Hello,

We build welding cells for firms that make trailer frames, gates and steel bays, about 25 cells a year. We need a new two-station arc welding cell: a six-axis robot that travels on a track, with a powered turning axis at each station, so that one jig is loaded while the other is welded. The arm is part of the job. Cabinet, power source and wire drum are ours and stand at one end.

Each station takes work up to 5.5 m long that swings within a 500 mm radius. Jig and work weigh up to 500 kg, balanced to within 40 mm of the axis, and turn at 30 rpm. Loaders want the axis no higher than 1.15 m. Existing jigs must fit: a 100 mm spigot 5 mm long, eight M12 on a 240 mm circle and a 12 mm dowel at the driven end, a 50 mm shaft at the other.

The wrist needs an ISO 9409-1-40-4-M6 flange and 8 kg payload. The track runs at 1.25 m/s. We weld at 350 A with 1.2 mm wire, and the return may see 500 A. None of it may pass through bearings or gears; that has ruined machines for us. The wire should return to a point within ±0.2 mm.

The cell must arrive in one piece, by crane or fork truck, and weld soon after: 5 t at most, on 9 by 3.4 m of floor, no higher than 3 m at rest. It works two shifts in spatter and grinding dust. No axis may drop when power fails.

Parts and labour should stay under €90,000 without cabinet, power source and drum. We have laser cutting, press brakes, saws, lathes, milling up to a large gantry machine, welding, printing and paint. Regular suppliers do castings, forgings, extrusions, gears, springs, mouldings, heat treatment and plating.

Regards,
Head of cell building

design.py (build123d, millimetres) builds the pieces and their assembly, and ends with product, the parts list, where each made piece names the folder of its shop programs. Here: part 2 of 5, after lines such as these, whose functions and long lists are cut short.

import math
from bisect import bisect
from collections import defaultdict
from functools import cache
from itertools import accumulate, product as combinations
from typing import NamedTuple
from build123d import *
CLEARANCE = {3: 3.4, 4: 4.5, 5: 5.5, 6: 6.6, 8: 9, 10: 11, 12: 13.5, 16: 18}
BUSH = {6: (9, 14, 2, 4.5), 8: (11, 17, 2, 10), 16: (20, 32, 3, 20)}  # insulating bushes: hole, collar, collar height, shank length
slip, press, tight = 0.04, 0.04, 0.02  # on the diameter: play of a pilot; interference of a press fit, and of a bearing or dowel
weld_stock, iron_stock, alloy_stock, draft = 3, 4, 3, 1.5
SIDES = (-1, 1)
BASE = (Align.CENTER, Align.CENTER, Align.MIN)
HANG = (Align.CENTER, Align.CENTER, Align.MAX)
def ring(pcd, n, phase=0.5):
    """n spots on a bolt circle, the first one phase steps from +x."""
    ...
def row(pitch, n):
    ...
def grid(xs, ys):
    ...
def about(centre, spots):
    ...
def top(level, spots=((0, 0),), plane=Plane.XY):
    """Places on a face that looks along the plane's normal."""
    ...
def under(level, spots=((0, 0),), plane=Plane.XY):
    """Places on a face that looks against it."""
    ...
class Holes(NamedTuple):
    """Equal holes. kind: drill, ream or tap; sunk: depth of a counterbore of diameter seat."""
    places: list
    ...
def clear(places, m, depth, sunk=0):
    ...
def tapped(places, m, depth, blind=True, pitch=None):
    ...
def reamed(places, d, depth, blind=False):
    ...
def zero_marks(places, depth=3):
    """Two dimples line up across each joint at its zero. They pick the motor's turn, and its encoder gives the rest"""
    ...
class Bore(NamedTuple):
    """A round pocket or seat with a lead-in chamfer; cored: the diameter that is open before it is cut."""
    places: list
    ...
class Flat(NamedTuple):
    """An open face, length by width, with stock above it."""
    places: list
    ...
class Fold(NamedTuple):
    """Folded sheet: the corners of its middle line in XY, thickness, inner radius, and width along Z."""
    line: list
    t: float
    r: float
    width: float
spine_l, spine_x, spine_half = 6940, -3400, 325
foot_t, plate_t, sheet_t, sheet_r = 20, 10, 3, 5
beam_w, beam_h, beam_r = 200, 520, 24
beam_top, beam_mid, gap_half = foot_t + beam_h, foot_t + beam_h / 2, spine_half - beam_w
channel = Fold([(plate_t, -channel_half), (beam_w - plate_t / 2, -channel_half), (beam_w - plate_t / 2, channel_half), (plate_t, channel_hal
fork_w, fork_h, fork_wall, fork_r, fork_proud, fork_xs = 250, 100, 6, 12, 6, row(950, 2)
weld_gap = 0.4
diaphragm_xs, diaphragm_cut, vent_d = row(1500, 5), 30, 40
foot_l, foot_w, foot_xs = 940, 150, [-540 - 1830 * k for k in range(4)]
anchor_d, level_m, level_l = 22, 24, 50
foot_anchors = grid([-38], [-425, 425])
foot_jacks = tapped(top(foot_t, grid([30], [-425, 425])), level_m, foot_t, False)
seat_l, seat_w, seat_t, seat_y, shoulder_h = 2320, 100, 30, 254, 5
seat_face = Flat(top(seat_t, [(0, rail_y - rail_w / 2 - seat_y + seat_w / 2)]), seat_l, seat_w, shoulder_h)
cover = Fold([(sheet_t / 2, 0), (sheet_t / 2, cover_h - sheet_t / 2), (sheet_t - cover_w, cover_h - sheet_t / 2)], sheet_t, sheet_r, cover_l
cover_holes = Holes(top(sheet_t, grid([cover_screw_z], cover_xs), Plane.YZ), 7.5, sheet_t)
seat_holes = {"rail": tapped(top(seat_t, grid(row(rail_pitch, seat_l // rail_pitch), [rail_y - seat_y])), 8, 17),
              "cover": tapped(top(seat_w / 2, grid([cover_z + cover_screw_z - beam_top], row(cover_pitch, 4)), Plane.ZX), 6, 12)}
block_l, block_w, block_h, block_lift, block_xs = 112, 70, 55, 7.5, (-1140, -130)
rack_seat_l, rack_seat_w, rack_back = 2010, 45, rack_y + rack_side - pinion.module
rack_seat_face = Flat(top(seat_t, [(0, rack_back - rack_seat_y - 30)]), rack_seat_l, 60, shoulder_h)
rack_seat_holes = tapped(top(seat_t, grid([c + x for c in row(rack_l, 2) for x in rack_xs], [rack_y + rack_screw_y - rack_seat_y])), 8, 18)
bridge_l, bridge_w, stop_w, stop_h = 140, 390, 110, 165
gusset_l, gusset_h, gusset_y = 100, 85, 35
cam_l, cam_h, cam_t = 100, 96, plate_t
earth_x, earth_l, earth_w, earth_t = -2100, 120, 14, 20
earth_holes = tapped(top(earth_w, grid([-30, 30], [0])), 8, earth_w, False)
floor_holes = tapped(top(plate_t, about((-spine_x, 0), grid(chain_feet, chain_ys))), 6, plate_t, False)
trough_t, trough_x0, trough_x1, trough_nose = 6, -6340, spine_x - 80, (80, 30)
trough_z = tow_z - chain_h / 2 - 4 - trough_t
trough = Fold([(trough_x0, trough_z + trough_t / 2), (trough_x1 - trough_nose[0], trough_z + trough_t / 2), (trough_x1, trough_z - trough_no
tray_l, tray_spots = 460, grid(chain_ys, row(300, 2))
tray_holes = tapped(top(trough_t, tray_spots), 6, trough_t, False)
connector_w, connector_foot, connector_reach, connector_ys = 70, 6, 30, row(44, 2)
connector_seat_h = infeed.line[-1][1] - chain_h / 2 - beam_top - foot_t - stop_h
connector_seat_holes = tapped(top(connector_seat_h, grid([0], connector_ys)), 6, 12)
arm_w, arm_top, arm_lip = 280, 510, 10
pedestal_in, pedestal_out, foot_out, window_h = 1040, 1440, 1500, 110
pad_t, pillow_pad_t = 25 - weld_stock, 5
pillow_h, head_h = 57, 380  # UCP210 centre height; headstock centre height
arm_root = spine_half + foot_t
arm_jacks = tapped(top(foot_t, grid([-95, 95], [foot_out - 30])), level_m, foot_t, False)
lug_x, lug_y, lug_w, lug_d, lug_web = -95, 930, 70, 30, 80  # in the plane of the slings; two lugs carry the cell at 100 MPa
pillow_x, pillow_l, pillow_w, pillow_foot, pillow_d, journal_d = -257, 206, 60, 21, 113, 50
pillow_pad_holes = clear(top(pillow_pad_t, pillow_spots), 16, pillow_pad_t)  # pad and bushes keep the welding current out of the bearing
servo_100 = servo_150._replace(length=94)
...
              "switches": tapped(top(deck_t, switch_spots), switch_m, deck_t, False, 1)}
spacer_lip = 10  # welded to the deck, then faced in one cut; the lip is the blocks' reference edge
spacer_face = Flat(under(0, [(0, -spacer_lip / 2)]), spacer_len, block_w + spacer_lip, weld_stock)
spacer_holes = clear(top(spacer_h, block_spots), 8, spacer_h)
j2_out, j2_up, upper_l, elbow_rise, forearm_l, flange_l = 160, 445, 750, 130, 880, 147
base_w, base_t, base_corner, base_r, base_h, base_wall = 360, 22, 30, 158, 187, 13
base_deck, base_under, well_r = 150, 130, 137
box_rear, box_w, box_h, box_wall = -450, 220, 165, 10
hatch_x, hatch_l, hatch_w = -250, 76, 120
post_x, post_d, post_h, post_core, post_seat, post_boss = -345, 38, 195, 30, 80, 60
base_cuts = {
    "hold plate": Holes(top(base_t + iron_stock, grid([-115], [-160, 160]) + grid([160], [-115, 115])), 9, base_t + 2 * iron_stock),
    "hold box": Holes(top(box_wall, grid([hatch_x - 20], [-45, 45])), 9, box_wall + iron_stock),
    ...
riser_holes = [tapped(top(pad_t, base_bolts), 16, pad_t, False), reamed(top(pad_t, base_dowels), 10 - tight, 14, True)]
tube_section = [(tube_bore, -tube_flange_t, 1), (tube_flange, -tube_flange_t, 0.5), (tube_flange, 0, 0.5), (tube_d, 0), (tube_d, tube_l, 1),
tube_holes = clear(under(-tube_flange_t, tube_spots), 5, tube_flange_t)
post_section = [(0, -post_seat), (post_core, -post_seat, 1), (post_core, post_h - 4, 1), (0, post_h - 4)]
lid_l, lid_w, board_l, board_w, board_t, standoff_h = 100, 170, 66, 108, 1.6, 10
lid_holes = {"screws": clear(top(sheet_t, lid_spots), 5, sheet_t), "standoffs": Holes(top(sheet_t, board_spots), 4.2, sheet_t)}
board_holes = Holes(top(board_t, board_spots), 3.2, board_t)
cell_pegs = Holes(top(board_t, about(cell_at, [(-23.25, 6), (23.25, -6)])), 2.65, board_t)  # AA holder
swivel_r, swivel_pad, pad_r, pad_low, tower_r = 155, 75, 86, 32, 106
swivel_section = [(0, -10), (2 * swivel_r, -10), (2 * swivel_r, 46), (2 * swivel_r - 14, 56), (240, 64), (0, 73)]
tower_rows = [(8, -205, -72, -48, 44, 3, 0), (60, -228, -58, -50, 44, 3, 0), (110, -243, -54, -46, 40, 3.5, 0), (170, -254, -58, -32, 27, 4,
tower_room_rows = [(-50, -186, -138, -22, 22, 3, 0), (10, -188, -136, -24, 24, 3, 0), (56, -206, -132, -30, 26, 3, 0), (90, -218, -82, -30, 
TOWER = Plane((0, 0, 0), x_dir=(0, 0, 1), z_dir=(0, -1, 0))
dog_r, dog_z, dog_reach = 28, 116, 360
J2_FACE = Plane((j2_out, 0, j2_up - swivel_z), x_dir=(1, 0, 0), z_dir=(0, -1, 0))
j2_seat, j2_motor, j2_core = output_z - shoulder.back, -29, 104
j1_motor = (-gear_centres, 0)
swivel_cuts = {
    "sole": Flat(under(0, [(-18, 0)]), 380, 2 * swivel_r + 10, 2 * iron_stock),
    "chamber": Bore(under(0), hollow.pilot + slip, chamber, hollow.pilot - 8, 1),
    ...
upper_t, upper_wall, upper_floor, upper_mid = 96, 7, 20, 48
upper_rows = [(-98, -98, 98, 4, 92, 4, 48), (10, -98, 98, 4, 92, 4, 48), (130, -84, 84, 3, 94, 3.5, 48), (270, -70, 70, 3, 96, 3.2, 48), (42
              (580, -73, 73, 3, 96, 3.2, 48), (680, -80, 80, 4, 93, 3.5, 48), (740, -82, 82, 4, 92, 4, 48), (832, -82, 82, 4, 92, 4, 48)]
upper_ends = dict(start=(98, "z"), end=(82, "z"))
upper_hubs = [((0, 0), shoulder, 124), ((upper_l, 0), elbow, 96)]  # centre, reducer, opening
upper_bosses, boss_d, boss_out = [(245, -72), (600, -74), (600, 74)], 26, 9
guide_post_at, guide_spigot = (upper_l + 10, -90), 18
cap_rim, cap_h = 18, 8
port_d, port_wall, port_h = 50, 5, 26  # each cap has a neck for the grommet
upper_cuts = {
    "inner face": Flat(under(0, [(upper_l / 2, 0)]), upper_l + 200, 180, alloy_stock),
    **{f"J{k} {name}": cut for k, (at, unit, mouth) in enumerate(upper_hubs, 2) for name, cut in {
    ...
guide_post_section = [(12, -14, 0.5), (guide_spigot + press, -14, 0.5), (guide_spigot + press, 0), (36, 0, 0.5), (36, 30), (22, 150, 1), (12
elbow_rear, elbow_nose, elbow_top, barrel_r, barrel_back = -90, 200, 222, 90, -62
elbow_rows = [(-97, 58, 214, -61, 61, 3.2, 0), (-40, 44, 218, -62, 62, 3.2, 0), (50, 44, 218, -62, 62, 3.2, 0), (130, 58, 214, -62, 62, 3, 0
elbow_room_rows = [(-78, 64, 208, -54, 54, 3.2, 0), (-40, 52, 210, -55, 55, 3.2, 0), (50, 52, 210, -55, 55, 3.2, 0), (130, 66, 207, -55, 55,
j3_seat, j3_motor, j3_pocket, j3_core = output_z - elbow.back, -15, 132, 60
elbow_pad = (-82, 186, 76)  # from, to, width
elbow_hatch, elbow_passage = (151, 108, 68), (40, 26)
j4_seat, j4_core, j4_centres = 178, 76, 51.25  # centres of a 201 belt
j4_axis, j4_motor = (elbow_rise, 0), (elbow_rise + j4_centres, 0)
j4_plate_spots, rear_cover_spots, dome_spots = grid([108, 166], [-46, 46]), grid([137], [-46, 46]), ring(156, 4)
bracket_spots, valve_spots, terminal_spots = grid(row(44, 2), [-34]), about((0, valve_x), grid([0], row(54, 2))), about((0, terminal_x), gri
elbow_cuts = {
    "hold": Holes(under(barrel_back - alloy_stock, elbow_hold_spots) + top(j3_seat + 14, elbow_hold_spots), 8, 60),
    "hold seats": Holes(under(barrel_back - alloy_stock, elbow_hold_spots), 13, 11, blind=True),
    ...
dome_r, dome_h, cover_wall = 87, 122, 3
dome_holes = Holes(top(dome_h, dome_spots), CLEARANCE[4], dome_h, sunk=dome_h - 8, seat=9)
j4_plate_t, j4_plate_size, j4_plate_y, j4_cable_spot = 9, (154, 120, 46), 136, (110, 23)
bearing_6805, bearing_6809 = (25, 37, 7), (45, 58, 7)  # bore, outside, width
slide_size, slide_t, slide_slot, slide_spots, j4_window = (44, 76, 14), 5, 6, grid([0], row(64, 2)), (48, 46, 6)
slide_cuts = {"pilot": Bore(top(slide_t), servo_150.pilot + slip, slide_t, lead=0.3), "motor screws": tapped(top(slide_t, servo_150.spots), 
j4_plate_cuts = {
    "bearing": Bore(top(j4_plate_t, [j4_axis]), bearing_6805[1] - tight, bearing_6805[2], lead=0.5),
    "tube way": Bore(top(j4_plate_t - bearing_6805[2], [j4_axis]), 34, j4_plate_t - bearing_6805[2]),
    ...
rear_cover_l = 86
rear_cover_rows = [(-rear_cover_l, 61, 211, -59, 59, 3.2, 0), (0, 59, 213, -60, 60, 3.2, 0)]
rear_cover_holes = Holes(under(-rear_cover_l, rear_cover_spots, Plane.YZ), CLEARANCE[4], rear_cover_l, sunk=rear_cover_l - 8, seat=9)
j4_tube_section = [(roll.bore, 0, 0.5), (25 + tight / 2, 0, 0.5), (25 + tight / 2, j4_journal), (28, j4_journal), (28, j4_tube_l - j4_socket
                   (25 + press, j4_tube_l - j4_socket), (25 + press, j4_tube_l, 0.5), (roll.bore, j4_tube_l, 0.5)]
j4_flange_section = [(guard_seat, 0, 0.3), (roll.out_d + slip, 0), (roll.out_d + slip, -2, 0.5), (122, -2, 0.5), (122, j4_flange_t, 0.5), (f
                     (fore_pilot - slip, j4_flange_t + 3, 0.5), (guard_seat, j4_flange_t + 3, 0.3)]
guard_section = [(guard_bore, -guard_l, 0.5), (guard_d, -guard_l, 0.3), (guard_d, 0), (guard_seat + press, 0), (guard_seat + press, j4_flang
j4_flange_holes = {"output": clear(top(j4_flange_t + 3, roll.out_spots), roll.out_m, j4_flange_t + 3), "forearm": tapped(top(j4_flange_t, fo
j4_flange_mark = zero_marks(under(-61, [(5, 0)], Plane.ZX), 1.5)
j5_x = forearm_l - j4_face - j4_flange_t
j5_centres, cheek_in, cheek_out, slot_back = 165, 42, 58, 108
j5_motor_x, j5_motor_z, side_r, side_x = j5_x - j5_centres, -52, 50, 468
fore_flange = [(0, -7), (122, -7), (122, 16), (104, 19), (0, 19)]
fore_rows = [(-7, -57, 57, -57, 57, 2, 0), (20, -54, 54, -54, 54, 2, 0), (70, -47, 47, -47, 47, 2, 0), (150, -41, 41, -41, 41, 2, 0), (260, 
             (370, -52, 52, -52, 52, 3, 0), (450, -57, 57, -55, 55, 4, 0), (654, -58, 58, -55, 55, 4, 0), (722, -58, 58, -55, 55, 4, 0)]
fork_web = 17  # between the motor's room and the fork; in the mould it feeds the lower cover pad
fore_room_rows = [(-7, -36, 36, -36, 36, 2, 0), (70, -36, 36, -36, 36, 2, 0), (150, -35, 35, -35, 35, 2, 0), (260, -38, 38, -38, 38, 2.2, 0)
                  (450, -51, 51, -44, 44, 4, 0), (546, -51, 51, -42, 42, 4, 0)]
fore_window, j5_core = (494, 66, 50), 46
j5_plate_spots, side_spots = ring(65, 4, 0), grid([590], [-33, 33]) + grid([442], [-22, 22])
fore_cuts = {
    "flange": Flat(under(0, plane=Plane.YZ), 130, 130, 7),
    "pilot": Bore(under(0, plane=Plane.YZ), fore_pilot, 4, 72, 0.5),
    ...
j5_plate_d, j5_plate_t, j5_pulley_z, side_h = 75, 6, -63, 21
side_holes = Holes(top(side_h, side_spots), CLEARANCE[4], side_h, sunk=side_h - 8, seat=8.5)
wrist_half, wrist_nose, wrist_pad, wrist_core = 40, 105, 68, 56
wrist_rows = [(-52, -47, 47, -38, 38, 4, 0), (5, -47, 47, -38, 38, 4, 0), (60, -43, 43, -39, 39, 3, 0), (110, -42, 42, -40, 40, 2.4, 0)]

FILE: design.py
wrist_cuts = {
    "left side": Flat(under(-wrist_half), 80, 80, alloy_stock),
    "pilot": Bore(under(-wrist_half), tilt.out_d + slip, 2, lead=0.5),
    "screws": clear(top(-30, tilt.out_spots), tilt.out_m, 8),
    "right side": Flat(top(wrist_half), 80, 80, alloy_stock),
    "trunnion": Bore(top(wrist_half), bearing_6809[0] - 2 * press, 22, 38, 0.5),
    "floor": Bore(top(-20), 36, 10),
    "nose": Flat(top(wrist_nose, plane=Plane.YZ), 90, 90, 5),
    "nose pilot": Bore(top(wrist_nose, plane=Plane.YZ), 60, 4, wrist_core, 0.5),
    "nose screws": tapped(top(wrist_nose, wrist.spots, Plane.YZ), wrist.m, 11),
    "zero mark": zero_marks(top(47, [(20, 0)], Plane.ZX)),
}
trunnion_section = [(36, 30, 1), (bearing_6809[0] + tight / 2, 30, 0.5), (bearing_6809[0] + tight / 2, cheek_out - 2), (49, cheek_out - 2), (49, cheek_out + 1, 0.5), (36, cheek_out + 1, 1)]
j6_plate_t = 10
j6_plate_section = [(servo_100.pilot + slip, -2, 0.3), (60 - slip, -2, 0.5), (60 - slip, 0), (wrist.od, 0, 0.5), (wrist.od, j6_plate_t, 0.5), (wrist.pilot + slip, j6_plate_t, 0.5),
                    (wrist.pilot + slip, 5.5), (servo_100.pilot + slip, 5.5, 0.3)]
j6_plate_holes = {"screws": clear(top(j6_plate_t, wrist.spots), wrist.m, j6_plate_t), "motor": tapped(top(5.5, servo_100.spots), 4, 7.5, False)}
j6_plate_mark = zero_marks(under(-wrist.od / 2, [(j6_plate_t / 2, 0)], Plane.ZX), 1.5)
j6_face = wrist_nose + j6_plate_t + wrist.back
# ISO 9409-1-40-4-M6: 4 x M6 and a 6 H7 pin hole on 40, a 25 H7 recess and a 50 h8 spigot
flange_t, flange_d, tool_spots, tool_pin, tool_pilot, tool_spigot, tool_step = flange_l - j6_face, 58, ring(40, 4, 0), ring(40, 1, 0.125), 25, 50 - tight, 6
flange_section = [(0, -flange_t), (wrist.out_d + slip, -flange_t), (wrist.out_d + slip, -flange_t - 2, 0.5), (flange_d, -flange_t - 2, 0.5), (flange_d, -tool_step, 0.5), (tool_spigot, -tool_step),
                  (tool_spigot, 0, 0.5), (tool_pilot, 0, 0.5), (tool_pilot, -tool_step), (0, -tool_step)]
flange_holes = {"screws": clear(top(0, wrist.out_spots), wrist.out_m, flange_t, 4), "tool": tapped(top(0, tool_spots), 6, 8.5), "pin": reamed(top(0, tool_pin), 6 - tight, 6, True)}
flange_mark = zero_marks(under(-flange_d / 2, [(-11, 0)], Plane.ZX), 1.5)

# ------------------------------------------------------------------ sizes: torch (z out of the flange, y forward) and feeder

adapter_t, sensor_d, sensor_t, bracket_t = 20, 74, 40, 12
sensor_spots, bracket_screws = ring(58, 4), ring(36, 4, 0)
pin_d, pin_l, pin_depth, sensor_pins, bracket_pins = 4, 12, 7, ring(58, 2, 0.125), ring(36, 2, 0.25)  # two pins locate each joint from the adapter to the neck
diamond_d, diamond_land, diamond_flank = pin_d - slip, 0.8, 30  # the second pin of each pair only clocks its joint
diamond_l, diamond_shank, diamond_sunk = 14, 6.5, pin_depth + 0.3  # it is pressed to the end of its hole, and the other hole's end keeps its shank out of the joint
adapter_section = [(0, -4), (tool_pilot - slip, -4, 0.5), (tool_pilot - slip, 0), (70, 0, 0.5), (70, adapter_t, 0.5), (0, adapter_t)]
adapter_holes = {"screws": clear(top(adapter_t, tool_spots), 6, adapter_t, 7), "sensor": tapped(top(adapter_t, sensor_spots), 5, 12), "pin": reamed(under(0, tool_pin), 6, 8, True),
                 "sensor pins": reamed(top(adapter_t, sensor_pins), pin_d - tight, pin_depth, True)}
sensor_holes = {"screws": clear(top(sensor_t, sensor_spots), 5, sensor_t, 10), "bracket": tapped(top(sensor_t, bracket_screws), 5, 11),
                "pins": reamed(under(0, sensor_pins) + top(sensor_t, bracket_pins), pin_d, pin_depth, True)}
sensor_ports, sensor_port_x = grid(row(10, 2), [14]), -55
torch_y, torch_tip, holder_w, holder_back, holder_front = 108, 430, 56, 62, 136
holder_z0, holder_z1, holder_wall, holder_floor, holder_r = 10, 150, 12, 22, 8.5
bracket_z, holder_screw_xs, holder_pin_xs, neck_spots, neck_pins = adapter_t + sensor_t, row(20, 2), row(44, 2), ring(42, 4), ring(42, 2, 0)
bracket_holes = {"screws": clear(top(bracket_t, bracket_screws), 5, bracket_t), "holder": tapped(top(holder_back, grid([bracket_t / 2], holder_screw_xs), Plane.ZX), 6, 15),
                 "pins": reamed(under(0, bracket_pins) + top(holder_back, grid([bracket_t / 2], holder_pin_xs), Plane.ZX), pin_d - tight, pin_depth, True)}
# The neck: a copper tube carries current, gas and liner, inside an insulating sleeve and a steel jacket. Air cooled, with no water ways
neck_d, neck_wall, jacket_d, jacket_wall, neck_r, neck_bend, neck_z0, nozzle_l, hose_m, hose_end_l = 14, 3, 19, 1.5, 50, 45, 97, 70, 24, 46
sleeve_from, jacket_from, jacket_short = 27, 34, 3  # from the tube's rear end; short of its front end
neck_slant = (torch_y - neck_r * (1 - math.cos(math.radians(neck_bend)))) / math.sin(math.radians(neck_bend))
neck_straight = torch_tip - neck_z0 - neck_r * math.sin(math.radians(neck_bend)) - neck_slant * math.cos(math.radians(neck_bend))
neck_knee = neck_straight + neck_r * math.tan(math.radians(neck_bend / 2))
neck_end = (nozzle_l * math.sin(math.radians(neck_bend)) - torch_y, torch_tip - neck_z0 - nozzle_l * math.cos(math.radians(neck_bend)))
torch_cover_spots = grid([125], [holder_z0 + holder_wall / 2, holder_z1 - holder_floor / 2])
holder_holes = {"bracket": clear(top(holder_back + holder_wall, grid([bracket_z + bracket_t / 2], holder_screw_xs), Plane.ZX), 6, holder_wall),
                "bracket pins": reamed(under(holder_back, grid([bracket_z + bracket_t / 2], holder_pin_xs), Plane.ZX), pin_d, pin_depth, True),
                "hose": tapped(under(holder_z0, [(0, torch_y)]), hose_m, holder_wall, False, 1.5),
                "neck": Holes(top(holder_z1, [(0, torch_y)]), jacket_d + 1, holder_floor),
                "neck screws": tapped(top(holder_z1, about((0, torch_y), neck_spots)), 4, 14),
                "neck pins": reamed(top(holder_z1, about((0, torch_y), neck_pins)), pin_d - tight, pin_depth, True),
                "cover": tapped(top(holder_w / 2, torch_cover_spots, Plane.YZ) + under(-holder_w / 2, torch_cover_spots, Plane.YZ), 4, 7)}
torch_cover_holes = clear(top(holder_w / 2 + cover_wall, torch_cover_spots, Plane.YZ) + under(-holder_w / 2 - cover_wall, torch_cover_spots, Plane.YZ), 4, cover_wall)
# The slit clamp grips lead and neck end to end, 25 of each, and touches nothing else
clamp_l, clamp_half, clamp_ear, clamp_slit, clamp_spots = 50, 11, 19, 1.5, grid(row(12, 4), [13])
clamp_holes = {"bore": reamed(top(clamp_l / 2), neck_d + slip, clamp_l), "screws": clear(top(clamp_half, clamp_spots, Plane.ZX), 4, clamp_half),
               "threads": tapped(under(-clamp_half, clamp_spots, Plane.ZX), 4, clamp_half - clamp_slit / 2, False)}
lead_l, lead_ring, lead_groove = neck_z0 - holder_z0, (9, 1.5), (8.5, 12.5, 1.15)
neck_body_l, neck_body_d, neck_flange, key_z, key_l = 84, 54, 26, 13, 18
neck_body_section = [(jacket_d + 0.1, 0, 0.5), (neck_body_d, 0, 0.5), (neck_body_d, neck_flange, 2), (33, neck_flange), (23, neck_body_l, 0.5), (jacket_d + 0.1, neck_body_l, 0.5)]
neck_body_holes = {"screws": clear(top(neck_flange, neck_spots), 4, neck_flange, 8), "pins": reamed(under(0, neck_pins), pin_d, pin_depth, True),
                   "key": reamed(under(-neck_body_d / 2, [(key_z, 0)], Plane.ZX), pin_d - tight, (neck_body_d - jacket_d) / 2 + 0.5),
                   "set screw": tapped(top(neck_body_d / 2, [(key_z, 0)], Plane.ZX), 6, (neck_body_d - jacket_d) / 2 + 1, False)}
jacket_hole = reamed(under(-jacket_d / 2, [(holder_z1 + key_z - neck_z0, 0)], Plane.ZX), pin_d, jacket_wall + 0.5)  # the key pin clocks the bend
tip_holder_section = [(5, -12, 0.3), (neck_d - 2 * neck_wall - 0.1, -12, 0.5), (neck_d - 2 * neck_wall - 0.1, 0), (20, 0, 0.5), (20, 6), (17 + 2 * press, 6), (17 + 2 * press, 20, 0.5), (11, 20), (11, 36, 0.5), (5, 36)]
tip_holder_holes = {"tip": tapped(top(36), 6, 10, False), "gas": Holes(top(5.5, [(0, 23)], Plane.YZ), 2, 11)}
feeder_at, feeder_tilt, feeder_l, feeder_w, feeder_low, feeder_high = (-190, 282), 20, 170, 100, -42, 42
feeder_spots, stub_l, bracket_gauge, bracket_w = grid(row(60, 2), [-50, 20]), 570, 5, 80
hose_arch, hose_r, strap_from, strap_out = (130, 500), 300, 285, 20  # the hose pack arches to the torch and carries the collision sensor's lines
feeder_pad_t = 5  # pad and bushes insulate the live feeder from the arm
feeder_pad_holes = clear(top(feeder_pad_t, [(x, z) for z, x in feeder_spots]), 6, feeder_pad_t)
tensioner_holes = tapped(top(feeder_high, grid([22], [-25, 58]), Plane.ZX), 8, 12)
feeder_holes = [tensioner_holes, tapped(under(feeder_low, feeder_spots, Plane.ZX), 6, 14), tapped(top(feeder_l / 2, plane=Plane.YZ), hose_m, 16, pitch=1.5)]
valve_size, terminal_size = (74, 54, 46), (104, 60, 80)
FEEDER_MOUNT = Pos(*feeder_at) * Rot(0, 0, feeder_tilt)
bracket_web, bracket_toe = -72, -4
bracket_heel = (FEEDER_MOUNT * Pos(-feeder_l / 2, feeder_low - feeder_pad_t - bracket_gauge / 2)).position
feeder_bracket = Fold([(bracket_toe, elbow_top + bracket_gauge / 2), (bracket_web, elbow_top + bracket_gauge / 2),
                       (bracket_web, bracket_heel.Y + (bracket_web - bracket_heel.X) * math.tan(math.radians(feeder_tilt))), (bracket_heel.X, bracket_heel.Y)], bracket_gauge, 6, bracket_w)
feeder_bracket_holes = {"foot": clear(top(elbow_top + bracket_gauge, bracket_spots, Plane.ZX), 5, bracket_gauge),
                        "feeder": Holes([FEEDER_MOUNT * p for p in under(feeder_low - feeder_pad_t - bracket_gauge, feeder_spots, Plane.ZX)], BUSH[6][0], bracket_gauge)}
valve_holes = clear(top(valve_size[1], valve_spots, Plane.ZX), 5, valve_size[1], 9)
terminal_holes = clear(top(terminal_size[1], terminal_spots, Plane.ZX), 5, terminal_size[1], 10)


# ------------------------------------------------------------------ lofted bodies

def section(x, y0, y1, z0, z1, n, mid, slope, side):
    """The outline across X at x: y0 to y1 wide at height mid, z0 to z1 high. n: 2 an ellipse, 3 full, 6 nearly square; (above, below) if they differ. Both halves lean in from mid by slope, the draft."""
    y, half, edges = (y0 + y1) / 2, (y1 - y0) / 2, []
    for high, power in zip((z1 - mid, z0 - mid), n if isinstance(n, tuple) else (n, n)):
        if abs(high) < 1e-6:
            edges.append(Edge.make_line((x, y1, mid), (x, y0, mid)))
            continue
        lean = min(slope * abs(high), 0.6 * half)
        turns = [k * math.pi / 400 for k in range(401)]
        rise = [abs(math.sin(t)) ** (2 / power) if 0 < k < 400 else 0 for k, t in enumerate(turns)]
        fine = [Vector(x, y + (half - lean * r) * math.copysign(abs(math.cos(t)) ** (2 / power), math.cos(t)), mid + high * r) for t, r in zip(turns, rise)]
        run = [0, *accumulate((b - a).length for a, b in zip(fine, fine[1:]))]
        spots = [(bisect(run, s := run[-1] * k / 12) - 1, s) for k in range(1, 12)]
        points = [fine[0], *(fine[i] + (fine[i + 1] - fine[i]) * ((s - run[i]) / (run[i + 1] - run[i])) for i, s in spots), fine[-1]]
        ways = [Vector(0, -lean, way * high).normalized() * (run[-1] / 12) for way in (1, -1)]
        edges.append(Edge.make_spline(points, ways, parameters=list(range(13)), scale=False))
    return Wire([edges[side < 0], Edge.make_line((x, y0, mid), (x, y1, mid))] if side else edges)


def rounded(s, depth, how):
    """Rows that close the end s over depth: a "dome", a barrel about "y" or "z" (which narrows at its tip, for draft), or "flat" with an edge of that radius."""
    x, y0, y1, z0, z1, n, mid = s
    y, out = (y0 + y1) / 2, []
    for f in (0.12, 0.2, 0.3, 0.4, 0.5, 0.6, 0.7, 0.8, 0.87, 0.93, 0.97, 0.99, 1):
        fy, fz = {"dome": (f, f), "y": (1, f), "z": (f, 1 - (1 - f) ** 4 * 1.3), "flat": (1, 1)}[how]
        edge = abs(depth) * (1 - f) * (how == "flat")
        out.append((x + depth * (1 - math.sqrt(1 - f * f)), y + (y0 - y) * fy + edge, y + (y1 - y) * fy - edge, mid + (z0 - mid) * fz + edge, mid + (z1 - mid) * fz - edge, n, mid))
    return out


def even(rows):
    """Rows at even steps, on curves that pass through the given ones and never overshoot them: a loft through uneven sections bulges."""
    flat = [(*r[:5], *(r[5] if isinstance(r[5], tuple) else (r[5], r[5])), r[6]) for r in rows]
    steps = [math.hypot(b[0] - a[0], max(abs(v - u) for u, v in zip(a[1:5], b[1:5]))) for a, b in zip(flat, flat[1:])]
    rates = [[(v - u) / h for u, v in zip(a, b)] for a, b, h in zip(flat, flat[1:], steps)]
    slopes = [rates[0], *([2 * p * q / (p + q) if p * q > 0 else 0 for p, q in zip(a, b)] for a, b in zip(rates, rates[1:])), rates[-1]]
    out, count = [], min(max(round(sum(steps) / 15), 20), 40)
    for i in range(count):
        s, k = i * sum(steps) / (count - 1), 0
        while k < len(steps) - 1 and s > steps[k]:
            s, k = s - steps[k], k + 1
        t, h = s / steps[k], steps[k]
        r = [(1 + 2 * t) * (1 - t) ** 2 * a + t * (1 - t) ** 2 * h * p + t * t * (3 - 2 * t) * b + t * t * (t - 1) * h * q for a, b, p, q in zip(flat[k], flat[k + 1], slopes[k], slopes[k + 1])]
        out.append((*r[:5], (r[5], r[6]), r[7]))
    return out


def laid(rows, wall, start, end, past):
    rows = [(*r[:5], r[5] if len(r) > 5 else 2.5, r[6] if len(r) > 6 else (r[3] + r[4]) / 2) for r in rows]
    if wall:
        slope = lambda k, i: (rows[min(k + 1, len(rows) - 1)][i] - rows[max(k - 1, 0)][i]) / (rows[min(k + 1, len(rows) - 1)][0] - rows[max(k - 1, 0)][0])
        rows = [(r[0], *(r[i] + wall * math.hypot(1, slope(k, i)) * (1 if i % 2 else -1) for i in range(1, 5)), *r[5:]) for k, r in enumerate(rows)]
    for way, how in ((1, start), (-1, end)):
        first, rest = (rows[0], rows[1:]) if way > 0 else (rows[-1], rows[-2::-1])
        first = (first[0] + way * (wall if how else -past * bool(wall)), *first[1:])
        rows = ((rounded(first, way * max(how[0] - wall, 1), how[1]) if how else [first]) + rest)[::way]
    return even(rows)


def body(rows, wall=0.0, start=None, end=None, side=0, past=1.0, draft=1.5, at=Plane.XY):
    """A smooth solid along X through rows (x, y0, y1, z0, z1, n, mid); n and mid may be left off; mid = z0 (a flat bottom) is for solid bodies with square or dome ends only.
    start, end: (depth, "dome", "y", "z" or "flat") closes that end inside the first or last x, round or with an edge radius, and the next row lies further in than depth; None cuts it square and leaves it open.
    With wall: the room inside, which runs past an open end. side: 1 or -1 gives only what lies above or below mid; a room then reaches 1 past it, so that a half shell is the one less the other. at: where X, Y and Z lie."""
    rows = [(*r[:6], r[6] - side * bool(wall)) for r in laid(rows, wall, start, end, past)]
    near = [(rows[max(k - 1, 0)], rows[min(k + 1, len(rows) - 1)]) for k in range(len(rows))]
    steep = [min(math.hypot(1, max(abs(b[1] - a[1]), abs(b[2] - a[2])) / (b[0] - a[0])), 4) for a, b in near]
    return Solid.make_loft([at * section(*r, math.tan(math.radians(draft)) * s, side) for r, s in zip(rows, steep)])


# ------------------------------------------------------------------ sketch and feature helpers

def corners(section_):
    """(radius, z) corners of a turned section given as (diameter, z, chamfer)."""
    points, out = [Vector(p[0] / 2, p[1]) for p in section_], []
    for k, here in enumerate(points):
        size = section_[k][2] if len(section_[k]) > 2 else 0
        near = (points[k - 1], points[(k + 1) % len(points)])
        out += [here + (p - here).normalized() * size for p in near] if size else [here]
    return [(p.X, p.Y) for k, p in enumerate(out) if (p - out[k - 1]).length > 1e-6]


def half_section(section_):
    return Face(Wire.make_polygon([(r, 0, z) for r, z in corners(section_)]))


def bends_of(points, radii):
    """Start, middle and end of the arc that rounds each inner corner of a line."""
    out = []
    for before, here, after, radius in zip(points, points[1:], points[2:], radii):
        back, on = (before - here).normalized(), (after - here).normalized()
        half = math.radians(back.get_angle(on)) / 2
        reach = radius / math.tan(half)
        out.append((here + back * reach, here + (back + on).normalized() * (radius / math.sin(half) - radius), here + on * reach))
    return out


def rounded_line(points, radii):
    edges, at = [], points[0]
    for start, middle, end in bends_of(points, radii):
        edges += [Edge.make_line(at, start), Edge.make_three_point_arc(start, middle, end)]
        at = end
    return [*edges, Edge.make_line(at, points[-1])]


def fold_section(fold):
    points = [Vector(*p) for p in fold.line]
    ways = [(b - a).normalized() for a, b in zip(points, points[1:])]
    lefts = [Vector(-w.Y, w.X) for w in ways]
    mitres = [lefts[0], *((a + b) / (1 + a.dot(b)) for a, b in zip(lefts, lefts[1:])), lefts[-1]]
    skins = [[p + m * (side * fold.t / 2) for p, m in zip(points, mitres)] for side in SIDES]
    edges = [Edge.make_line(skins[0][k], skins[1][k]) for k in (0, -1)]
    for side, skin in zip(SIDES, skins):
        edges += rounded_line(skin, [fold.r + fold.t * (a.cross(b).Z * side < 0) for a, b in zip(ways, ways[1:])])
    return Face(Wire(edges))


def outline(*points):
    face = Face(Wire.make_polygon(points))
    return face if face.normal_at().Z > 0 else -face


def plate(length, width, corner=0, at=(0, 0), holes=(), slots=()):
    """A rectangle with round corners, round holes (spot, diameter) and windows (spot, length, width, radius)."""
    with BuildSketch() as sketch:
        with Locations(at):
            RectangleRounded(length, width, corner) if corner else Rectangle(length, width)
        for spot, d in holes:
            with Locations(spot):
                Circle(d / 2, mode=Mode.SUBTRACT)
        for spot, *size in slots:
            with Locations(spot):
                RectangleRounded(*size, mode=Mode.SUBTRACT)
    return sketch.sketch


def oblong(x0, x1, r):
    with BuildSketch() as sketch:
        with Locations(((x0 + x1) / 2, 0)):
            SlotCenterToCenter(x1 - x0, 2 * r)
    return sketch.sketch


def gear_outline(gear):
    """Involute teeth of 20 degrees, one of them on +x."""
    pitch, angle = gear.pitch_d / 2, math.radians(20)
    base, root, tip = pitch * math.cos(angle), pitch - 1.25 * gear.module, gear.tip_d / 2
    involute = lambda r: math.tan(a := math.acos(min(base / r, 1))) - a
    half = lambda r: (math.pi * gear.module / 2 - gear.backlash) / gear.pitch_d + involute(pitch) - involute(r)
    start, edges = max(base, root), []
    for k in range(gear.teeth):
        at = lambda r, side, k=k: Vector(r * math.cos(a := 2 * math.pi * k / gear.teeth + side * half(r)), r * math.sin(a))
        edges += [Edge.make_three_point_arc(at(start, s), at((start + tip) / 2, s), at(tip, s)) for s in SIDES]
        edges += [Edge.make_line(at(root, s), at(start, s)) for s in SIDES if root < start]
        edges += [Edge.make_three_point_arc(at(tip, -1), at(tip, 0), at(tip, 1)), Edge.make_line(at(root, 1), at(root, -1, k + 1))]
    return Face(Wire(edges))


def machine(*features):
    """Cuts holes, bores and flats from the part that is being built."""
    for feature in features:
        with Locations(*feature.places):
            add(feature.cutter(), mode=Mode.SUBTRACT)


def rod(d, z0, z1, at=(0, 0), plane=Plane.XY, mode=Mode.ADD):
    with Locations(*top(z0, [at], plane)):
        Cylinder(d / 2, z1 - z0, align=BASE, mode=mode)


def brick(x0, x1, y0, y1, z0, z1, mode=Mode.ADD):
    with Locations((x0, y0, z0)):
        Box(x1 - x0, y1 - y0, z1 - z0, align=Align.MIN, mode=mode)


def boss(d, z0, z1, at=(0, 0), plane=Plane.XY, mode=Mode.ADD):
    """A drafted round boss, d across at z1, that widens toward z0."""
    wide = d + 2 * abs(z1 - z0) * math.tan(math.radians(draft))
    with Locations(*top(0, [at], plane)):
        add(Solid.revolve(half_section([(0, z0), (wide, z0), (d, z1), (0, z1)]), 360, Axis.Z), mode=mode)


def drafted(sketch, z0, z1, plane=Plane.XY, mode=Mode.ADD):
    """The sketch at z0, narrowing toward z1."""
    extrude(plane.offset(z0).location * sketch, abs(z1 - z0), dir=plane.z_dir * math.copysign(1, z1 - z0), taper=draft, mode=mode)


def keyway_top(shaft, key, play):
    return round(shaft / 2 + 0.4 * key + 4 * play, 2)


def keyway(shaft, key, z0, z1, play=0.0, mode=Mode.SUBTRACT):
    brick(0, keyway_top(shaft, key, play), -key / 2 - play / 2, key / 2 + play / 2, z0, z1, mode)


def cut_plate(sketch, t, *features):
    with BuildPart() as part:
        extrude(sketch, t, dir=(0, 0, 1))
        machine(*features)
    return part.part


def turned(section_, *features):
    with BuildPart() as part:
        revolve(half_section(section_), Axis.Z)
        machine(*features)
    return part.part


def bar(length, width, height, *features):
    with BuildPart() as part:
        Box(length, width, height, align=BASE)
        machine(*features)
    return part.part


def folded(fold, *features):
    with BuildPart() as part:
        extrude(fold_section(fold), fold.width / 2, both=True)
        machine(*features)
    return part.part


def hollow_section(w, h, wall, r):
    return plate(w, h, r, slots=[((0, 0), w - 2 * wall, h - 2 * wall, r - wall)])


# ------------------------------------------------------------------ spine

fork_windows = [((x, weld_gap), fork_w + 2 * weld_gap, fork_h + 2 * weld_gap, fork_r) for x in fork_xs]


def make_beam_channel():
    with BuildPart() as part:
        extrude(fold_section(channel), spine_l / 2, both=True)
        with BuildSketch(Plane.ZY):
            for spot, *size in fork_windows:
                with Locations(spot):
                    RectangleRounded(*size)
        extrude(amount=beam_w + 1, both=True, mode=Mode.SUBTRACT)
    return part.part


def make_beam_web():
    return cut_plate(plate(spine_l, beam_h, slots=fork_windows), plate_t)


def make_diaphragm():
    x0, x1, y, c = plate_t + weld_gap, beam_w - plate_t, beam_h / 2 - plate_t - weld_gap, diaphragm_cut
    with BuildPart() as part:
        extrude(outline((x0, -y), (x1 - c, -y), (x1, c - y), (x1, y - c), (x1 - c, y), (x0, y)), plate_t)
        rod(vent_d, 0, plate_t, (beam_w / 2, 0), mode=Mode.SUBTRACT)
    return part.part


def make_beam_cap():
    with BuildPart() as part:
        with BuildSketch() as cap:
            with Locations((beam_w / 2, 0)):
                Rectangle(beam_w - 8, beam_h - 8)
            fillet(cap.vertices().group_by(Axis.X)[-1], beam_r + plate_t - 4)
            with Locations((beam_w / 2, 30 - beam_h / 2)):
                Circle(6, mode=Mode.SUBTRACT)  # vent
        extrude(amount=plate_t)
    return part.part


def make_spine_floor():
    return cut_plate(plate(spine_l, 2 * gap_half), plate_t, floor_holes)


def make_spine_tie(low):
    return cut_plate(plate(2 * gap_half, trough_z - low, at=(0, (trough_z + low) / 2)), plate_t)


def make_trough():
    return folded(trough)


def make_infeed_tray():
    return cut_plate(plate(2 * gap_half, tray_l), trough_t, tray_holes)


def make_connector_seat():
    return bar(foot_t, connector_w, connector_seat_h, connector_seat_holes)


def make_fork_tube():
    """It lines one beam's fork pocket, and leaves the gap between the beams to the energy chain."""
    return cut_plate(hollow_section(fork_w, fork_h, fork_wall, fork_r), beam_w + fork_proud)


def make_foot_bar():
    return cut_plate(plate(foot_w, foot_l, 10, holes=[(s, anchor_d) for s in foot_anchors]), foot_t, foot_jacks)


def make_rail_seat():
    return bar(seat_l, seat_w, seat_t + shoulder_h, seat_face, *seat_holes.values())


def make_rack_seat():
    return bar(rack_seat_l, rack_seat_w, seat_t + shoulder_h, rack_seat_face, rack_seat_holes)


def make_rail_cover():
    return folded(cover, cover_holes)


def make_stop_bridge():
    return cut_plate(plate(bridge_l, bridge_w, 10), foot_t)


def make_end_stop():
    return cut_plate(outline((-stop_w / 2, 0), (stop_w / 2, 0), (stop_w / 3, stop_h), (-stop_w / 3, stop_h)), foot_t, stop_hole)


def make_stop_gusset():
    return cut_plate(outline((-gusset_l, 0), (0, 0), (0, gusset_h), (-plate_t, gusset_h), (-gusset_l, plate_t)), plate_t)


def make_switch_cam():
    return cut_plate(plate(cam_l, cam_h, at=(0, cam_h / 2)), cam_t)


def make_earth_bar():
    return bar(earth_l, earth_t, earth_w, earth_holes)


# ------------------------------------------------------------------ cross arms

def make_arm_side(height):
    return cut_plate(outline((arm_root, foot_t), (pedestal_out, foot_t), (pedestal_out, height), (pedestal_in, height), (pedestal_in, arm_top), (arm_root, arm_top)), plate_t)


def make_arm_wall(low, high):
    return cut_plate(plate(arm_w - 2 * plate_t, high - low, at=(0, (low + high) / 2)), plate_t)


def make_arm_top():
    with BuildPart() as part:
        brick(plate_t - arm_w / 2, arm_w / 2 - plate_t, arm_root, pedestal_in, 0, plate_t)
        brick(-arm_w / 2, lug_x + lug_w / 2 + weld_gap, lug_y - foot_t / 2 - weld_gap, lug_y + foot_t / 2 + weld_gap, 0, plate_t, Mode.SUBTRACT)
    return part.part


def make_arm_foot():
    return cut_plate(plate(arm_w + 2 * arm_lip, foot_out - spine_half, 5, (0, (foot_out + spine_half) / 2), [((0, foot_out - 30), anchor_d)]), foot_t, arm_jacks)


def make_arm_flange():
    return cut_plate(plate(arm_w + 2 * arm_lip, arm_top - foot_t, at=(0, (arm_top + foot_t) / 2)), foot_t)


def make_pedestal_top(*holes):
    return cut_plate(plate(arm_w + 2 * arm_lip, pedestal_out - pedestal_in + 2 * arm_lip, 5, (0, (pedestal_in + pedestal_out) / 2)), pad_t, *holes)


def make_lifting_lug():
    """Its web joins both side walls under the arm's top."""
    with BuildPart() as part:
        with BuildSketch():
            with Locations((0, -plate_t)):
                Rectangle(arm_w - 2 * plate_t, lug_web, align=HANG[1:])
            with Locations((lug_x, lug_w / 2)):
                Rectangle(lug_w, lug_w / 2 + plate_t, align=HANG[1:])
                Circle(lug_w / 2)
                Circle(lug_d / 2, mode=Mode.SUBTRACT)
        extrude(amount=foot_t)
    return part.part


def make_pillow_pad():
    return bar(pillow_w, pillow_l, pillow_pad_t, pillow_pad_holes)


# ------------------------------------------------------------------ carriage

def make_deck():
    return cut_plate(plate(deck_x1 - deck_x0, deck_w, 10, ((deck_x0 + deck_x1) / 2, 0), deck_ports, [deck_window]), deck_t, *deck_holes.values())


def make_block_spacer():
    with BuildPart() as part:
        brick(-spacer_len / 2, spacer_len / 2, -block_w / 2, block_w / 2 + spacer_lip, -weld_stock, spacer_h)
        machine(spacer_face, spacer_holes)
    return part.part


def make_tow_arm():
    return folded(tow_arm, *tow_holes.values())


def make_riser():
    return cut_plate(hollow_section(riser_w, riser_w, plate_t, riser_r), riser_h, riser_ports)


def make_riser_top():
    return cut_plate(plate(riser_top_w, riser_top_w, 20), pad_t, *riser_holes)


def drive_slots():
    with BuildSketch() as sketch:
        with Locations(*drive_bolts):
            SlotCenterToCenter(drive_slot, CLEARANCE[10], rotation=90)
    return sketch.sketch


def make_drive_plate():
    with BuildPart() as part:
        Box(drive_w, drive_l, drive_t, align=BASE)
        extrude(drive_slots(), drive_t, mode=Mode.SUBTRACT)
        machine(*drive_cuts.values())
    return part.part


def make_drive_guide():
    return bar(guide_w, guide_l, guide_h, guide_holes)

def make_jack_block():
    return bar(jack_l, jack_w, jack_h, *jack_holes.values())


def make_stand_side():
    lean = math.atan2(stand_toe - stand_brow, stand_top - stand_z)
    out = sheet_t / 2 / math.cos(lean)
    return cut_plate(outline((stand_back - sheet_t, stand_low), (stand_knee, stand_low), (stand_heel, stand_z), (stand_toe + out, stand_z), (stand_brow + out, stand_top), (stand_back - sheet_t, stand_top)), sheet_t)


def make_stand_hood():
    with BuildPart() as part:
        extrude(fold_section(stand_hood), stand_hood.width / 2, both=True)
        slope = (Vector(*stand_hood.line[1]) - Vector(*stand_hood.line[2]))
        with BuildSketch(Plane(stand_hood.line[2], x_dir=slope, z_dir=(slope.Y, -slope.X))):
            RectangleRounded(2 * (stand_low - stand_z), stand_w - 2 * leg_w, 15)
        extrude(amount=sheet_t, both=True, mode=Mode.SUBTRACT)
    return part.part


def make_stand_back():
    window = ((0, junction_z), junction_lid[0] + 4, junction_lid[1] + 4, 8)
    return cut_plate(plate(stand_hood.width, stand_top - stand_low, at=(0, (stand_top + stand_low) / 2), slots=[window]), sheet_t, stand_back_holes)


def make_stand_foot():
    return cut_plate(plate(stand_foot_l, stand_foot_w, 8), stand_foot_t, stand_foot_holes)


def make_mast(length):
    """Square tube that ends in a mitre at z = 0."""
    with BuildPart() as part:
        extrude(Pos(0, 0, -length) * hollow_section(mast_w, mast_w, mast_wall, 2 * mast_wall), length + mast_w)
        split(bisect_by=Plane((0, 0, 0), z_dir=(0, -1, 1)), keep=Keep.BOTTOM)
    return part.part


def make_conduit_eye():
    with BuildPart() as part:
        with BuildSketch():
            Rectangle(eye_out - mast_w / 2, eye_w, align=(Align.MIN, Align.CENTER))
            Circle(eye_w / 2)
            Circle(eye_d / 2, mode=Mode.SUBTRACT)
        extrude(amount=eye_t)
    return part.part


# ------------------------------------------------------------------ headstock and spur stage

@cache
def head_skin():
    with BuildPart() as part:
        tall = head_h + head_r + 2 * iron_stock
        with BuildSketch() as front:
            Circle(head_r)
            Rectangle(2 * head_r, head_h + 2 * iron_stock - 2, align=HANG[1:], mode=Mode.ADD)
        low = -head_h - 2 * iron_stock + 2
        with BuildSketch() as block:
            with Locations((0, low)):
                Rectangle(2 * head_r, tall - 2, align=BASE[1:])
            fillet(block.vertices().group_by(Axis.Y)[-1], head_corner)
        foot = plate(head_foot_w, head_foot_t + 5 - head_h - low, at=(0, (low + head_foot_t + 5 - head_h) / 2))
        box = plate(2 * head_r, head_box_y - low, at=(0, (low + head_box_y) / 2))
        for sketch, z in ((front.sketch, iron_stock), (foot, iron_stock), (block.sketch, head_back - iron_stock), (box, -head_depth), (foot, -head_depth)):
            drafted(sketch, head_part, z)
        pocket = plate(2 * (head_r - head_wall), head_h + head_box_y - head_wall - head_foot_t, 20, (0, (head_box_y - head_wall + head_foot_t - head_h) / 2))
        drafted(pocket, -head_depth, head_part, mode=Mode.SUBTRACT)
    return part.part


def head_room():
    with BuildPart() as part:
        boss(hollow.pilot - 11, iron_stock, iron_stock - chamber)
    return part.part


def make_head_housing():
    with BuildPart() as part:
        add(head_skin())
        add(head_room(), mode=Mode.SUBTRACT)
        machine(*head_cuts.values())
    return part.part


def make_faceplate():
    return turned(faceplate_section, *faceplate_holes.values())


def make_table_insulator():
    return turned(cup_section, cup_holes)


def make_head_shaft():
    return turned(shaft_section)


def make_insulator():
    return turned(insulator_section, *insulator_holes.values())


def make_collector():
    return turned(collector_section)


def make_brush_spring():
    """The coil's envelope as fitted; three of them press the brush with 130 N."""
    return turned([(spring_d - 2 * spring_wire, 0), (spring_d, 0), (spring_d, spring_l), (spring_d - 2 * spring_wire, spring_l)])


def make_head_hood():
    with BuildPart() as part:
        extrude(fold_section(hood), hood.width / 2, both=True)
        rod(hood_plug_m + 0.5, head_r - sheet_t - 1, head_r + 1, hood_plug_at, Plane.YZ, Mode.SUBTRACT)
    return part.part


def make_hood_back():
    with BuildPart() as part:
        with BuildSketch() as back:
            with Locations((0, hood_low)):
                Rectangle(2 * head_r, head_r - hood_low, align=BASE[1:])
            fillet(back.vertices().group_by(Axis.Y)[-1], hood.r + sheet_t)
            with Locations(*grid([0], [-150 + 14 * k for k in range(6)])):
                SlotOverall(120, 6, mode=Mode.SUBTRACT)  # vents
        extrude(amount=sheet_t)
        rod(hood_plug_m + 0.5, 0, sheet_t, return_at, mode=Mode.SUBTRACT)
        machine(hood_back_holes)
    return part.part


def cut_teeth(gear):
    gaps = Face(Wire.make_circle(gear.tip_d / 2 + 1)) - gear_outline(gear)
    extrude(gaps, gear.width, dir=(0, 0, 1), mode=Mode.SUBTRACT)


def make_centre_gear():
    with BuildPart() as part:
        revolve(half_section(centre_gear_section), Axis.Z)
        cut_teeth(centre_gear)
        machine(gear_holes)
    return part.part


def make_motor_pinion(servo):
    with BuildPart() as part:
        revolve(half_section(pinion_section(servo)), Axis.Z)
        cut_teeth(motor_gear)
        keyway(servo.shaft, servo.key, 0, pinion_l, slip)
        machine(pinion_set_hole(servo))
    return part.part


# ------------------------------------------------------------------ arm castings

@cache
def base_skin():
    with BuildPart() as part:
        drafted(plate(base_w, base_w, base_corner), -iron_stock, base_t)
        boss(2 * base_r - 8, -iron_stock, base_h)
        drafted(plate(-box_rear, box_w, 24, (box_rear / 2, 0)), -iron_stock, box_h + iron_stock)
        for a in (45, 135, 225, 315):
            rib = Rot(0, 0, a) * plate(40, 26, 8, (base_r - 4, 0))
            drafted(rib, 0, base_h - 30)
        boss(2 * well_r, base_h, base_deck + iron_stock, mode=Mode.SUBTRACT)
    return part.part


@cache
def base_room():
    with BuildPart() as part:
        boss(2 * (base_r - base_wall - 4), -iron_stock, base_under - iron_stock)
        length = -box_rear - box_wall - 4
        extrude(Pos(0, 0, box_wall) * plate(length, box_w - 2 * box_wall - 8, 16, (-length / 2, 0)), base_under - iron_stock - box_wall)
        extrude(Pos(0, 0, base_under - 10) * plate(length - 172, box_w - 2 * box_wall - 8, 16, (-86 - length / 2, 0)), box_h - base_under - 2)
        rod(post_boss, 0, box_h, (post_x, 0), mode=Mode.SUBTRACT)
        extrude(Pos(0, 0, base_under) * plate(hatch_l, hatch_w, 8, (hatch_x, 0)), box_h + iron_stock - base_under)
        rod(56, 0, base_deck + iron_stock)
    return part.part


def make_base():
    with BuildPart() as part:
        add(base_skin())
        add(base_room(), mode=Mode.SUBTRACT)
        machine(*base_cuts.values())
    return part.part


def roof(z0, z1):
    """All between z0 and z1, with draft toward +y and -y."""
    drop = 200 * math.tan(math.radians(draft))
    return Solid.extrude(Face(Wire.make_polygon([(-400, y, z) for y, z in ((0, z0), (200, z0 + drop), (200, z1 - drop), (0, z1), (-200, z1 - drop), (-200, z0 + drop))])), (800, 0, 0))


@cache
def swivel_skin():
    with BuildPart() as part:
        revolve(half_section(swivel_section), Axis.Z)
        add(roof(-iron_stock - 1.5, 100), mode=Mode.INTERSECT)
        add(Solid.make_cylinder(pad_r, 100, Plane((*j1_motor, 0))) & roof(pad_low, swivel_pad + iron_stock + 1))
        add(body(tower_rows, start=(30, "dome"), at=TOWER))
        with Locations(J2_FACE):
            add(Solid.revolve(half_section([(0, j2_motor - iron_stock), (2 * tower_r - 2, j2_motor - iron_stock, 4), (2 * tower_r, 0), (2 * tower_r - 2, j2_seat + iron_stock, 4), (0, j2_seat + iron_stock)]), 360, Axis.Z))
        rod(2 * dog_r, 180, dog_reach - dog_r, (0, dog_z), Plane.YZ)  # stop dog
        with Locations((dog_reach - dog_r, 0, dog_z)):
            Sphere(dog_r, rotation=(0, 90, 0))
    return part.part


def tower_room():
    return body(tower_room_rows, end=(25, "dome"), at=TOWER)


def make_swivel():
    with BuildPart() as part:
        add(swivel_skin())
        add(tower_room(), mode=Mode.SUBTRACT)
        machine(*swivel_cuts.values())
    return part.part


@cache
def upper_skin():
    with BuildPart() as part:
        add(body(upper_rows, **upper_ends))
        for at, unit, mouth in upper_hubs:
            boss(unit.out_d + 20, upper_mid, -alloy_stock, at)
            boss(mouth + 2 * cap_rim, upper_mid, upper_t + alloy_stock, at)
        for x, y in upper_bosses:
            rod(boss_d, *sorted((y * 0.8, y + math.copysign(boss_out, y))), (upper_mid, x), Plane.ZX)
        rod(40, guide_post_at[1], -70, (upper_mid, guide_post_at[0]), Plane.ZX)
    return part.part


@cache
def upper_room():
    with BuildPart() as part:
        add(body(upper_rows, upper_wall, **upper_ends))
        for at, unit, mouth in upper_hubs:
            rod(mouth + 90, -5, upper_floor + alloy_stock, at, mode=Mode.SUBTRACT)
            rod(mouth + 90, upper_t - 15, upper_t + 5, at, mode=Mode.SUBTRACT)
            rod(mouth - 6, upper_floor + alloy_stock, upper_t + alloy_stock, at)
    return part.part


def make_upper_arm():
    with BuildPart() as part:
        add(upper_skin())
        add(upper_room(), mode=Mode.SUBTRACT)
        machine(*upper_cuts.values())
    return part.part


@cache
def elbow_skin():
    with BuildPart() as part:
        add(body(elbow_rows))
        revolve(half_section([(0, barrel_back - alloy_stock), (2 * barrel_r - 4, barrel_back - alloy_stock), (2 * barrel_r, 0), (2 * barrel_r - 2, j3_seat + 14, 6), (0, j3_seat + 14)]), Axis.Z)
        x0, x1, width = elbow_pad
        for side in SIDES:
            drafted(plate(x1 - x0, 36, 8, ((x0 + x1) / 2, elbow_top + alloy_stock + 1 - 18)), 0, side * width / 2)
    return part.part


@cache
def elbow_room():
    with BuildPart() as part:
        add(body(elbow_room_rows))
        rod(2 * barrel_r - 16, -70, 70, mode=Mode.SUBTRACT)
        y, height, width = elbow_hatch
        extrude(Plane.YZ.offset(elbow_rows[0][0]).location * plate(height, width, 16, (y, 0)), 30)
        rod(j4_core, 150, elbow_rows[-1][0], j4_axis, Plane.YZ)
        rod(j3_pocket - 4, barrel_back - alloy_stock, j3_motor - alloy_stock)
        rod(j3_core, j3_motor - alloy_stock, j3_seat + 14)
        extrude(Plane.ZX.offset(50).location * plate(elbow_passage[1], elbow_passage[0], 10, (-34, 0)), 55)
    return part.part


def make_elbow_housing():
    with BuildPart() as part:
        add(elbow_skin())
        add(elbow_room(), mode=Mode.SUBTRACT)
        machine(*elbow_cuts.values())
    return part.part


@cache
def fore_skin():
    with BuildPart() as part:
        add(body(fore_rows, end=(58, "z")))
        revolve(Plane.YZ.location * half_section(fore_flange), Axis.X)
        for side in SIDES:
            drafted(oblong(side_x, j5_x, side_r + 1), side * 20, side * (cheek_out + alloy_stock))
    return part.part


@cache
def fore_room():
    with BuildPart() as part:
        add(body(fore_room_rows, draft=0))
        split(bisect_by=Plane.YZ.offset(j5_x - slot_back - fork_web), keep=Keep.BOTTOM)
        rod(j5_core, -cheek_out - alloy_stock, 0, (j5_motor_x, 0))
        x, length, width = fore_window
        extrude(plate(length, width, 16, (x, 0)), cheek_out + alloy_stock)
    return part.part


@cache
def fork_room():
    with BuildPart() as part:
        extrude(Plane.ZX.location * plate(2 * cheek_in, 2 * slot_back, 8, (0, j5_x)), 70, both=True)
        rod(j5_core, -cheek_out - alloy_stock, cheek_out + alloy_stock, (j5_x, 0))
    return part.part


def make_forearm():
    with BuildPart() as part:
        add(fore_skin())
        add([fore_room(), fork_room()], mode=Mode.SUBTRACT)
        machine(*fore_cuts.values())
    return part.part


@cache
def wrist_skin():
    with BuildPart() as part:
        add(body(wrist_rows, start=(47, "z")))
        for side in SIDES:
            boss(wrist_pad, 0, side * (wrist_half + alloy_stock))
    return part.part


@cache
def wrist_room():
    with BuildPart() as part:
        revolve(Plane.YZ.location * half_section([(0, -36), (wrist_core, -36, 10), (wrist_core, wrist_rows[-1][0]), (0, wrist_rows[-1][0])]), Axis.X)
        rod(38, 0, wrist_half + alloy_stock)
    return part.part


def make_wrist_housing():
    with BuildPart() as part:
        add(wrist_skin())
        add(wrist_room(), mode=Mode.SUBTRACT)
        machine(*wrist_cuts.values())
    return part.part


# ------------------------------------------------------------------ arm covers and small pieces

def cap_holes(mouth):
    return clear(top(cap_h, ring(mouth + cap_rim, 4)), 4, cap_h, 4)


def vents(plane, length, spots, depth):
    """Cooling slots"""
    for x, y in spots:
        extrude(plane.location * Pos(x, y) * oblong(-length / 2, length / 2, 1.5), depth, dir=plane.z_dir, mode=Mode.SUBTRACT)


def make_screw_ring(unit, mouth):
    """Spreads the clamping force of a reducer's screws over the aluminium"""
    with BuildPart() as part:
        rod(mouth - 5, 0, sheet_t)
        rod(2 * unit.out_pcd - mouth + 5, 0, sheet_t, mode=Mode.SUBTRACT)
        machine(screw_ring_holes(unit))
    return part.part


def screw_ring_holes(unit):
    return clear(top(sheet_t, unit.out_spots), unit.out_m, sheet_t)


def make_hub_cap(mouth):
    d, neck_out = mouth + 2 * cap_rim, port_d + 2 * port_wall
    neck = [(neck_out, cap_h + 3), (neck_out, port_h), (port_d, port_h, 0.5), (port_d, cap_h)]
    return turned([(mouth - 0.6, 0), (d, 0), (d, cap_h, 2), (mouth - 10, cap_h), (mouth - 30, cap_h + 3), *neck, (mouth - 32, cap_h - 1), (mouth - 8, 3), (mouth - 8, -3), (mouth - 0.6, -3, 0.5)], cap_holes(mouth))


def make_motor_dome():
    def egg(wall):
        r, h, neck = dome_r - wall, dome_h - wall, 46
        crown = Edge.make_spline([(r, 0, neck), (0.76 * r, 0, neck + 0.74 * (h - neck)), (0, 0, h)], [(0, 0, 1), (-1, 0, 0)])
        return Face(Wire([crown, *Wire.make_polygon([(0, 0, h), (0, 0, 0), (r, 0, 0), (r, 0, neck)], close=False).edges()]))

    with BuildPart() as part:
        revolve(egg(cover_wall), Axis.Z)
        for at in dome_spots:
            rod(16, 0, dome_h, at, mode=Mode.SUBTRACT)
        room = part.part
        revolve(egg(0), Axis.Z)
        add(room, mode=Mode.SUBTRACT)
        vents(Plane.XZ.offset(-dome_r - 2), 16, grid([-14, 14], [12, 20, 28]), 12)
        machine(dome_holes)
    return part.part


def make_rear_cover():
    ends = dict(start=(66, "dome"))
    with BuildPart() as part:
        add(body(rear_cover_rows, cover_wall, **ends))
        for at in rear_cover_spots:
            rod(15, -rear_cover_l, 2, at, Plane.YZ, Mode.SUBTRACT)
        room = part.part
        add(body(rear_cover_rows, **ends), mode=Mode.REPLACE)
        add(room, mode=Mode.SUBTRACT)
        machine(rear_cover_holes)
    return part.part


def make_side_cover():
    with BuildPart() as part:
        extrude(oblong(side_x, j5_x, side_r), side_h)
        fillet(part.edges().group_by(Axis.Z)[-1], 10)
        with BuildPart(mode=Mode.SUBTRACT) as room:
            extrude(oblong(side_x, j5_x, side_r - cover_wall), side_h - cover_wall)
            fillet(room.edges().group_by(Axis.Z)[-1], 10 - cover_wall)
            for at in side_spots:
                rod(14, 0, side_h, at, mode=Mode.SUBTRACT)
        for side in SIDES:
            vents(Plane.XZ.offset(side * (side_r - 2) - 3), 36, grid([side_x + 45, side_x + 165], [6]), 6)
        machine(side_holes)
    return part.part


def make_j1_tube():
    return turned(tube_section, tube_holes)


def make_stop_post():
    return turned(post_section)


def make_hatch_lid():
    return cut_plate(plate(lid_l, lid_w, 8), sheet_t, *lid_holes.values())


def make_battery_board():
    return cut_plate(plate(board_l, board_w), board_t, board_holes, cell_pegs)


def make_guide_post():
    return turned(guide_post_section)


def j4_plate_outline():
    return plate(*j4_plate_size, (j4_plate_y, 0), slots=[(j4_motor, *j4_window)])


def make_j4_plate():
    return cut_plate(j4_plate_outline(), j4_plate_t, *j4_plate_cuts.values())


def slide_outline():
    with BuildSketch() as sketch:
        RectangleRounded(*slide_size)
        with Locations(*slide_spots):
            SlotCenterToCenter(slide_slot, CLEARANCE[4], mode=Mode.SUBTRACT)
    return sketch.sketch


def make_j4_slide():
    return cut_plate(slide_outline(), slide_t, *slide_cuts.values())


def make_j4_guard():
    return turned(guard_section)


def make_j4_tube():
    return turned(j4_tube_section)


def make_j4_flange():
    return turned(j4_flange_section, *j4_flange_holes.values(), j4_flange_mark)
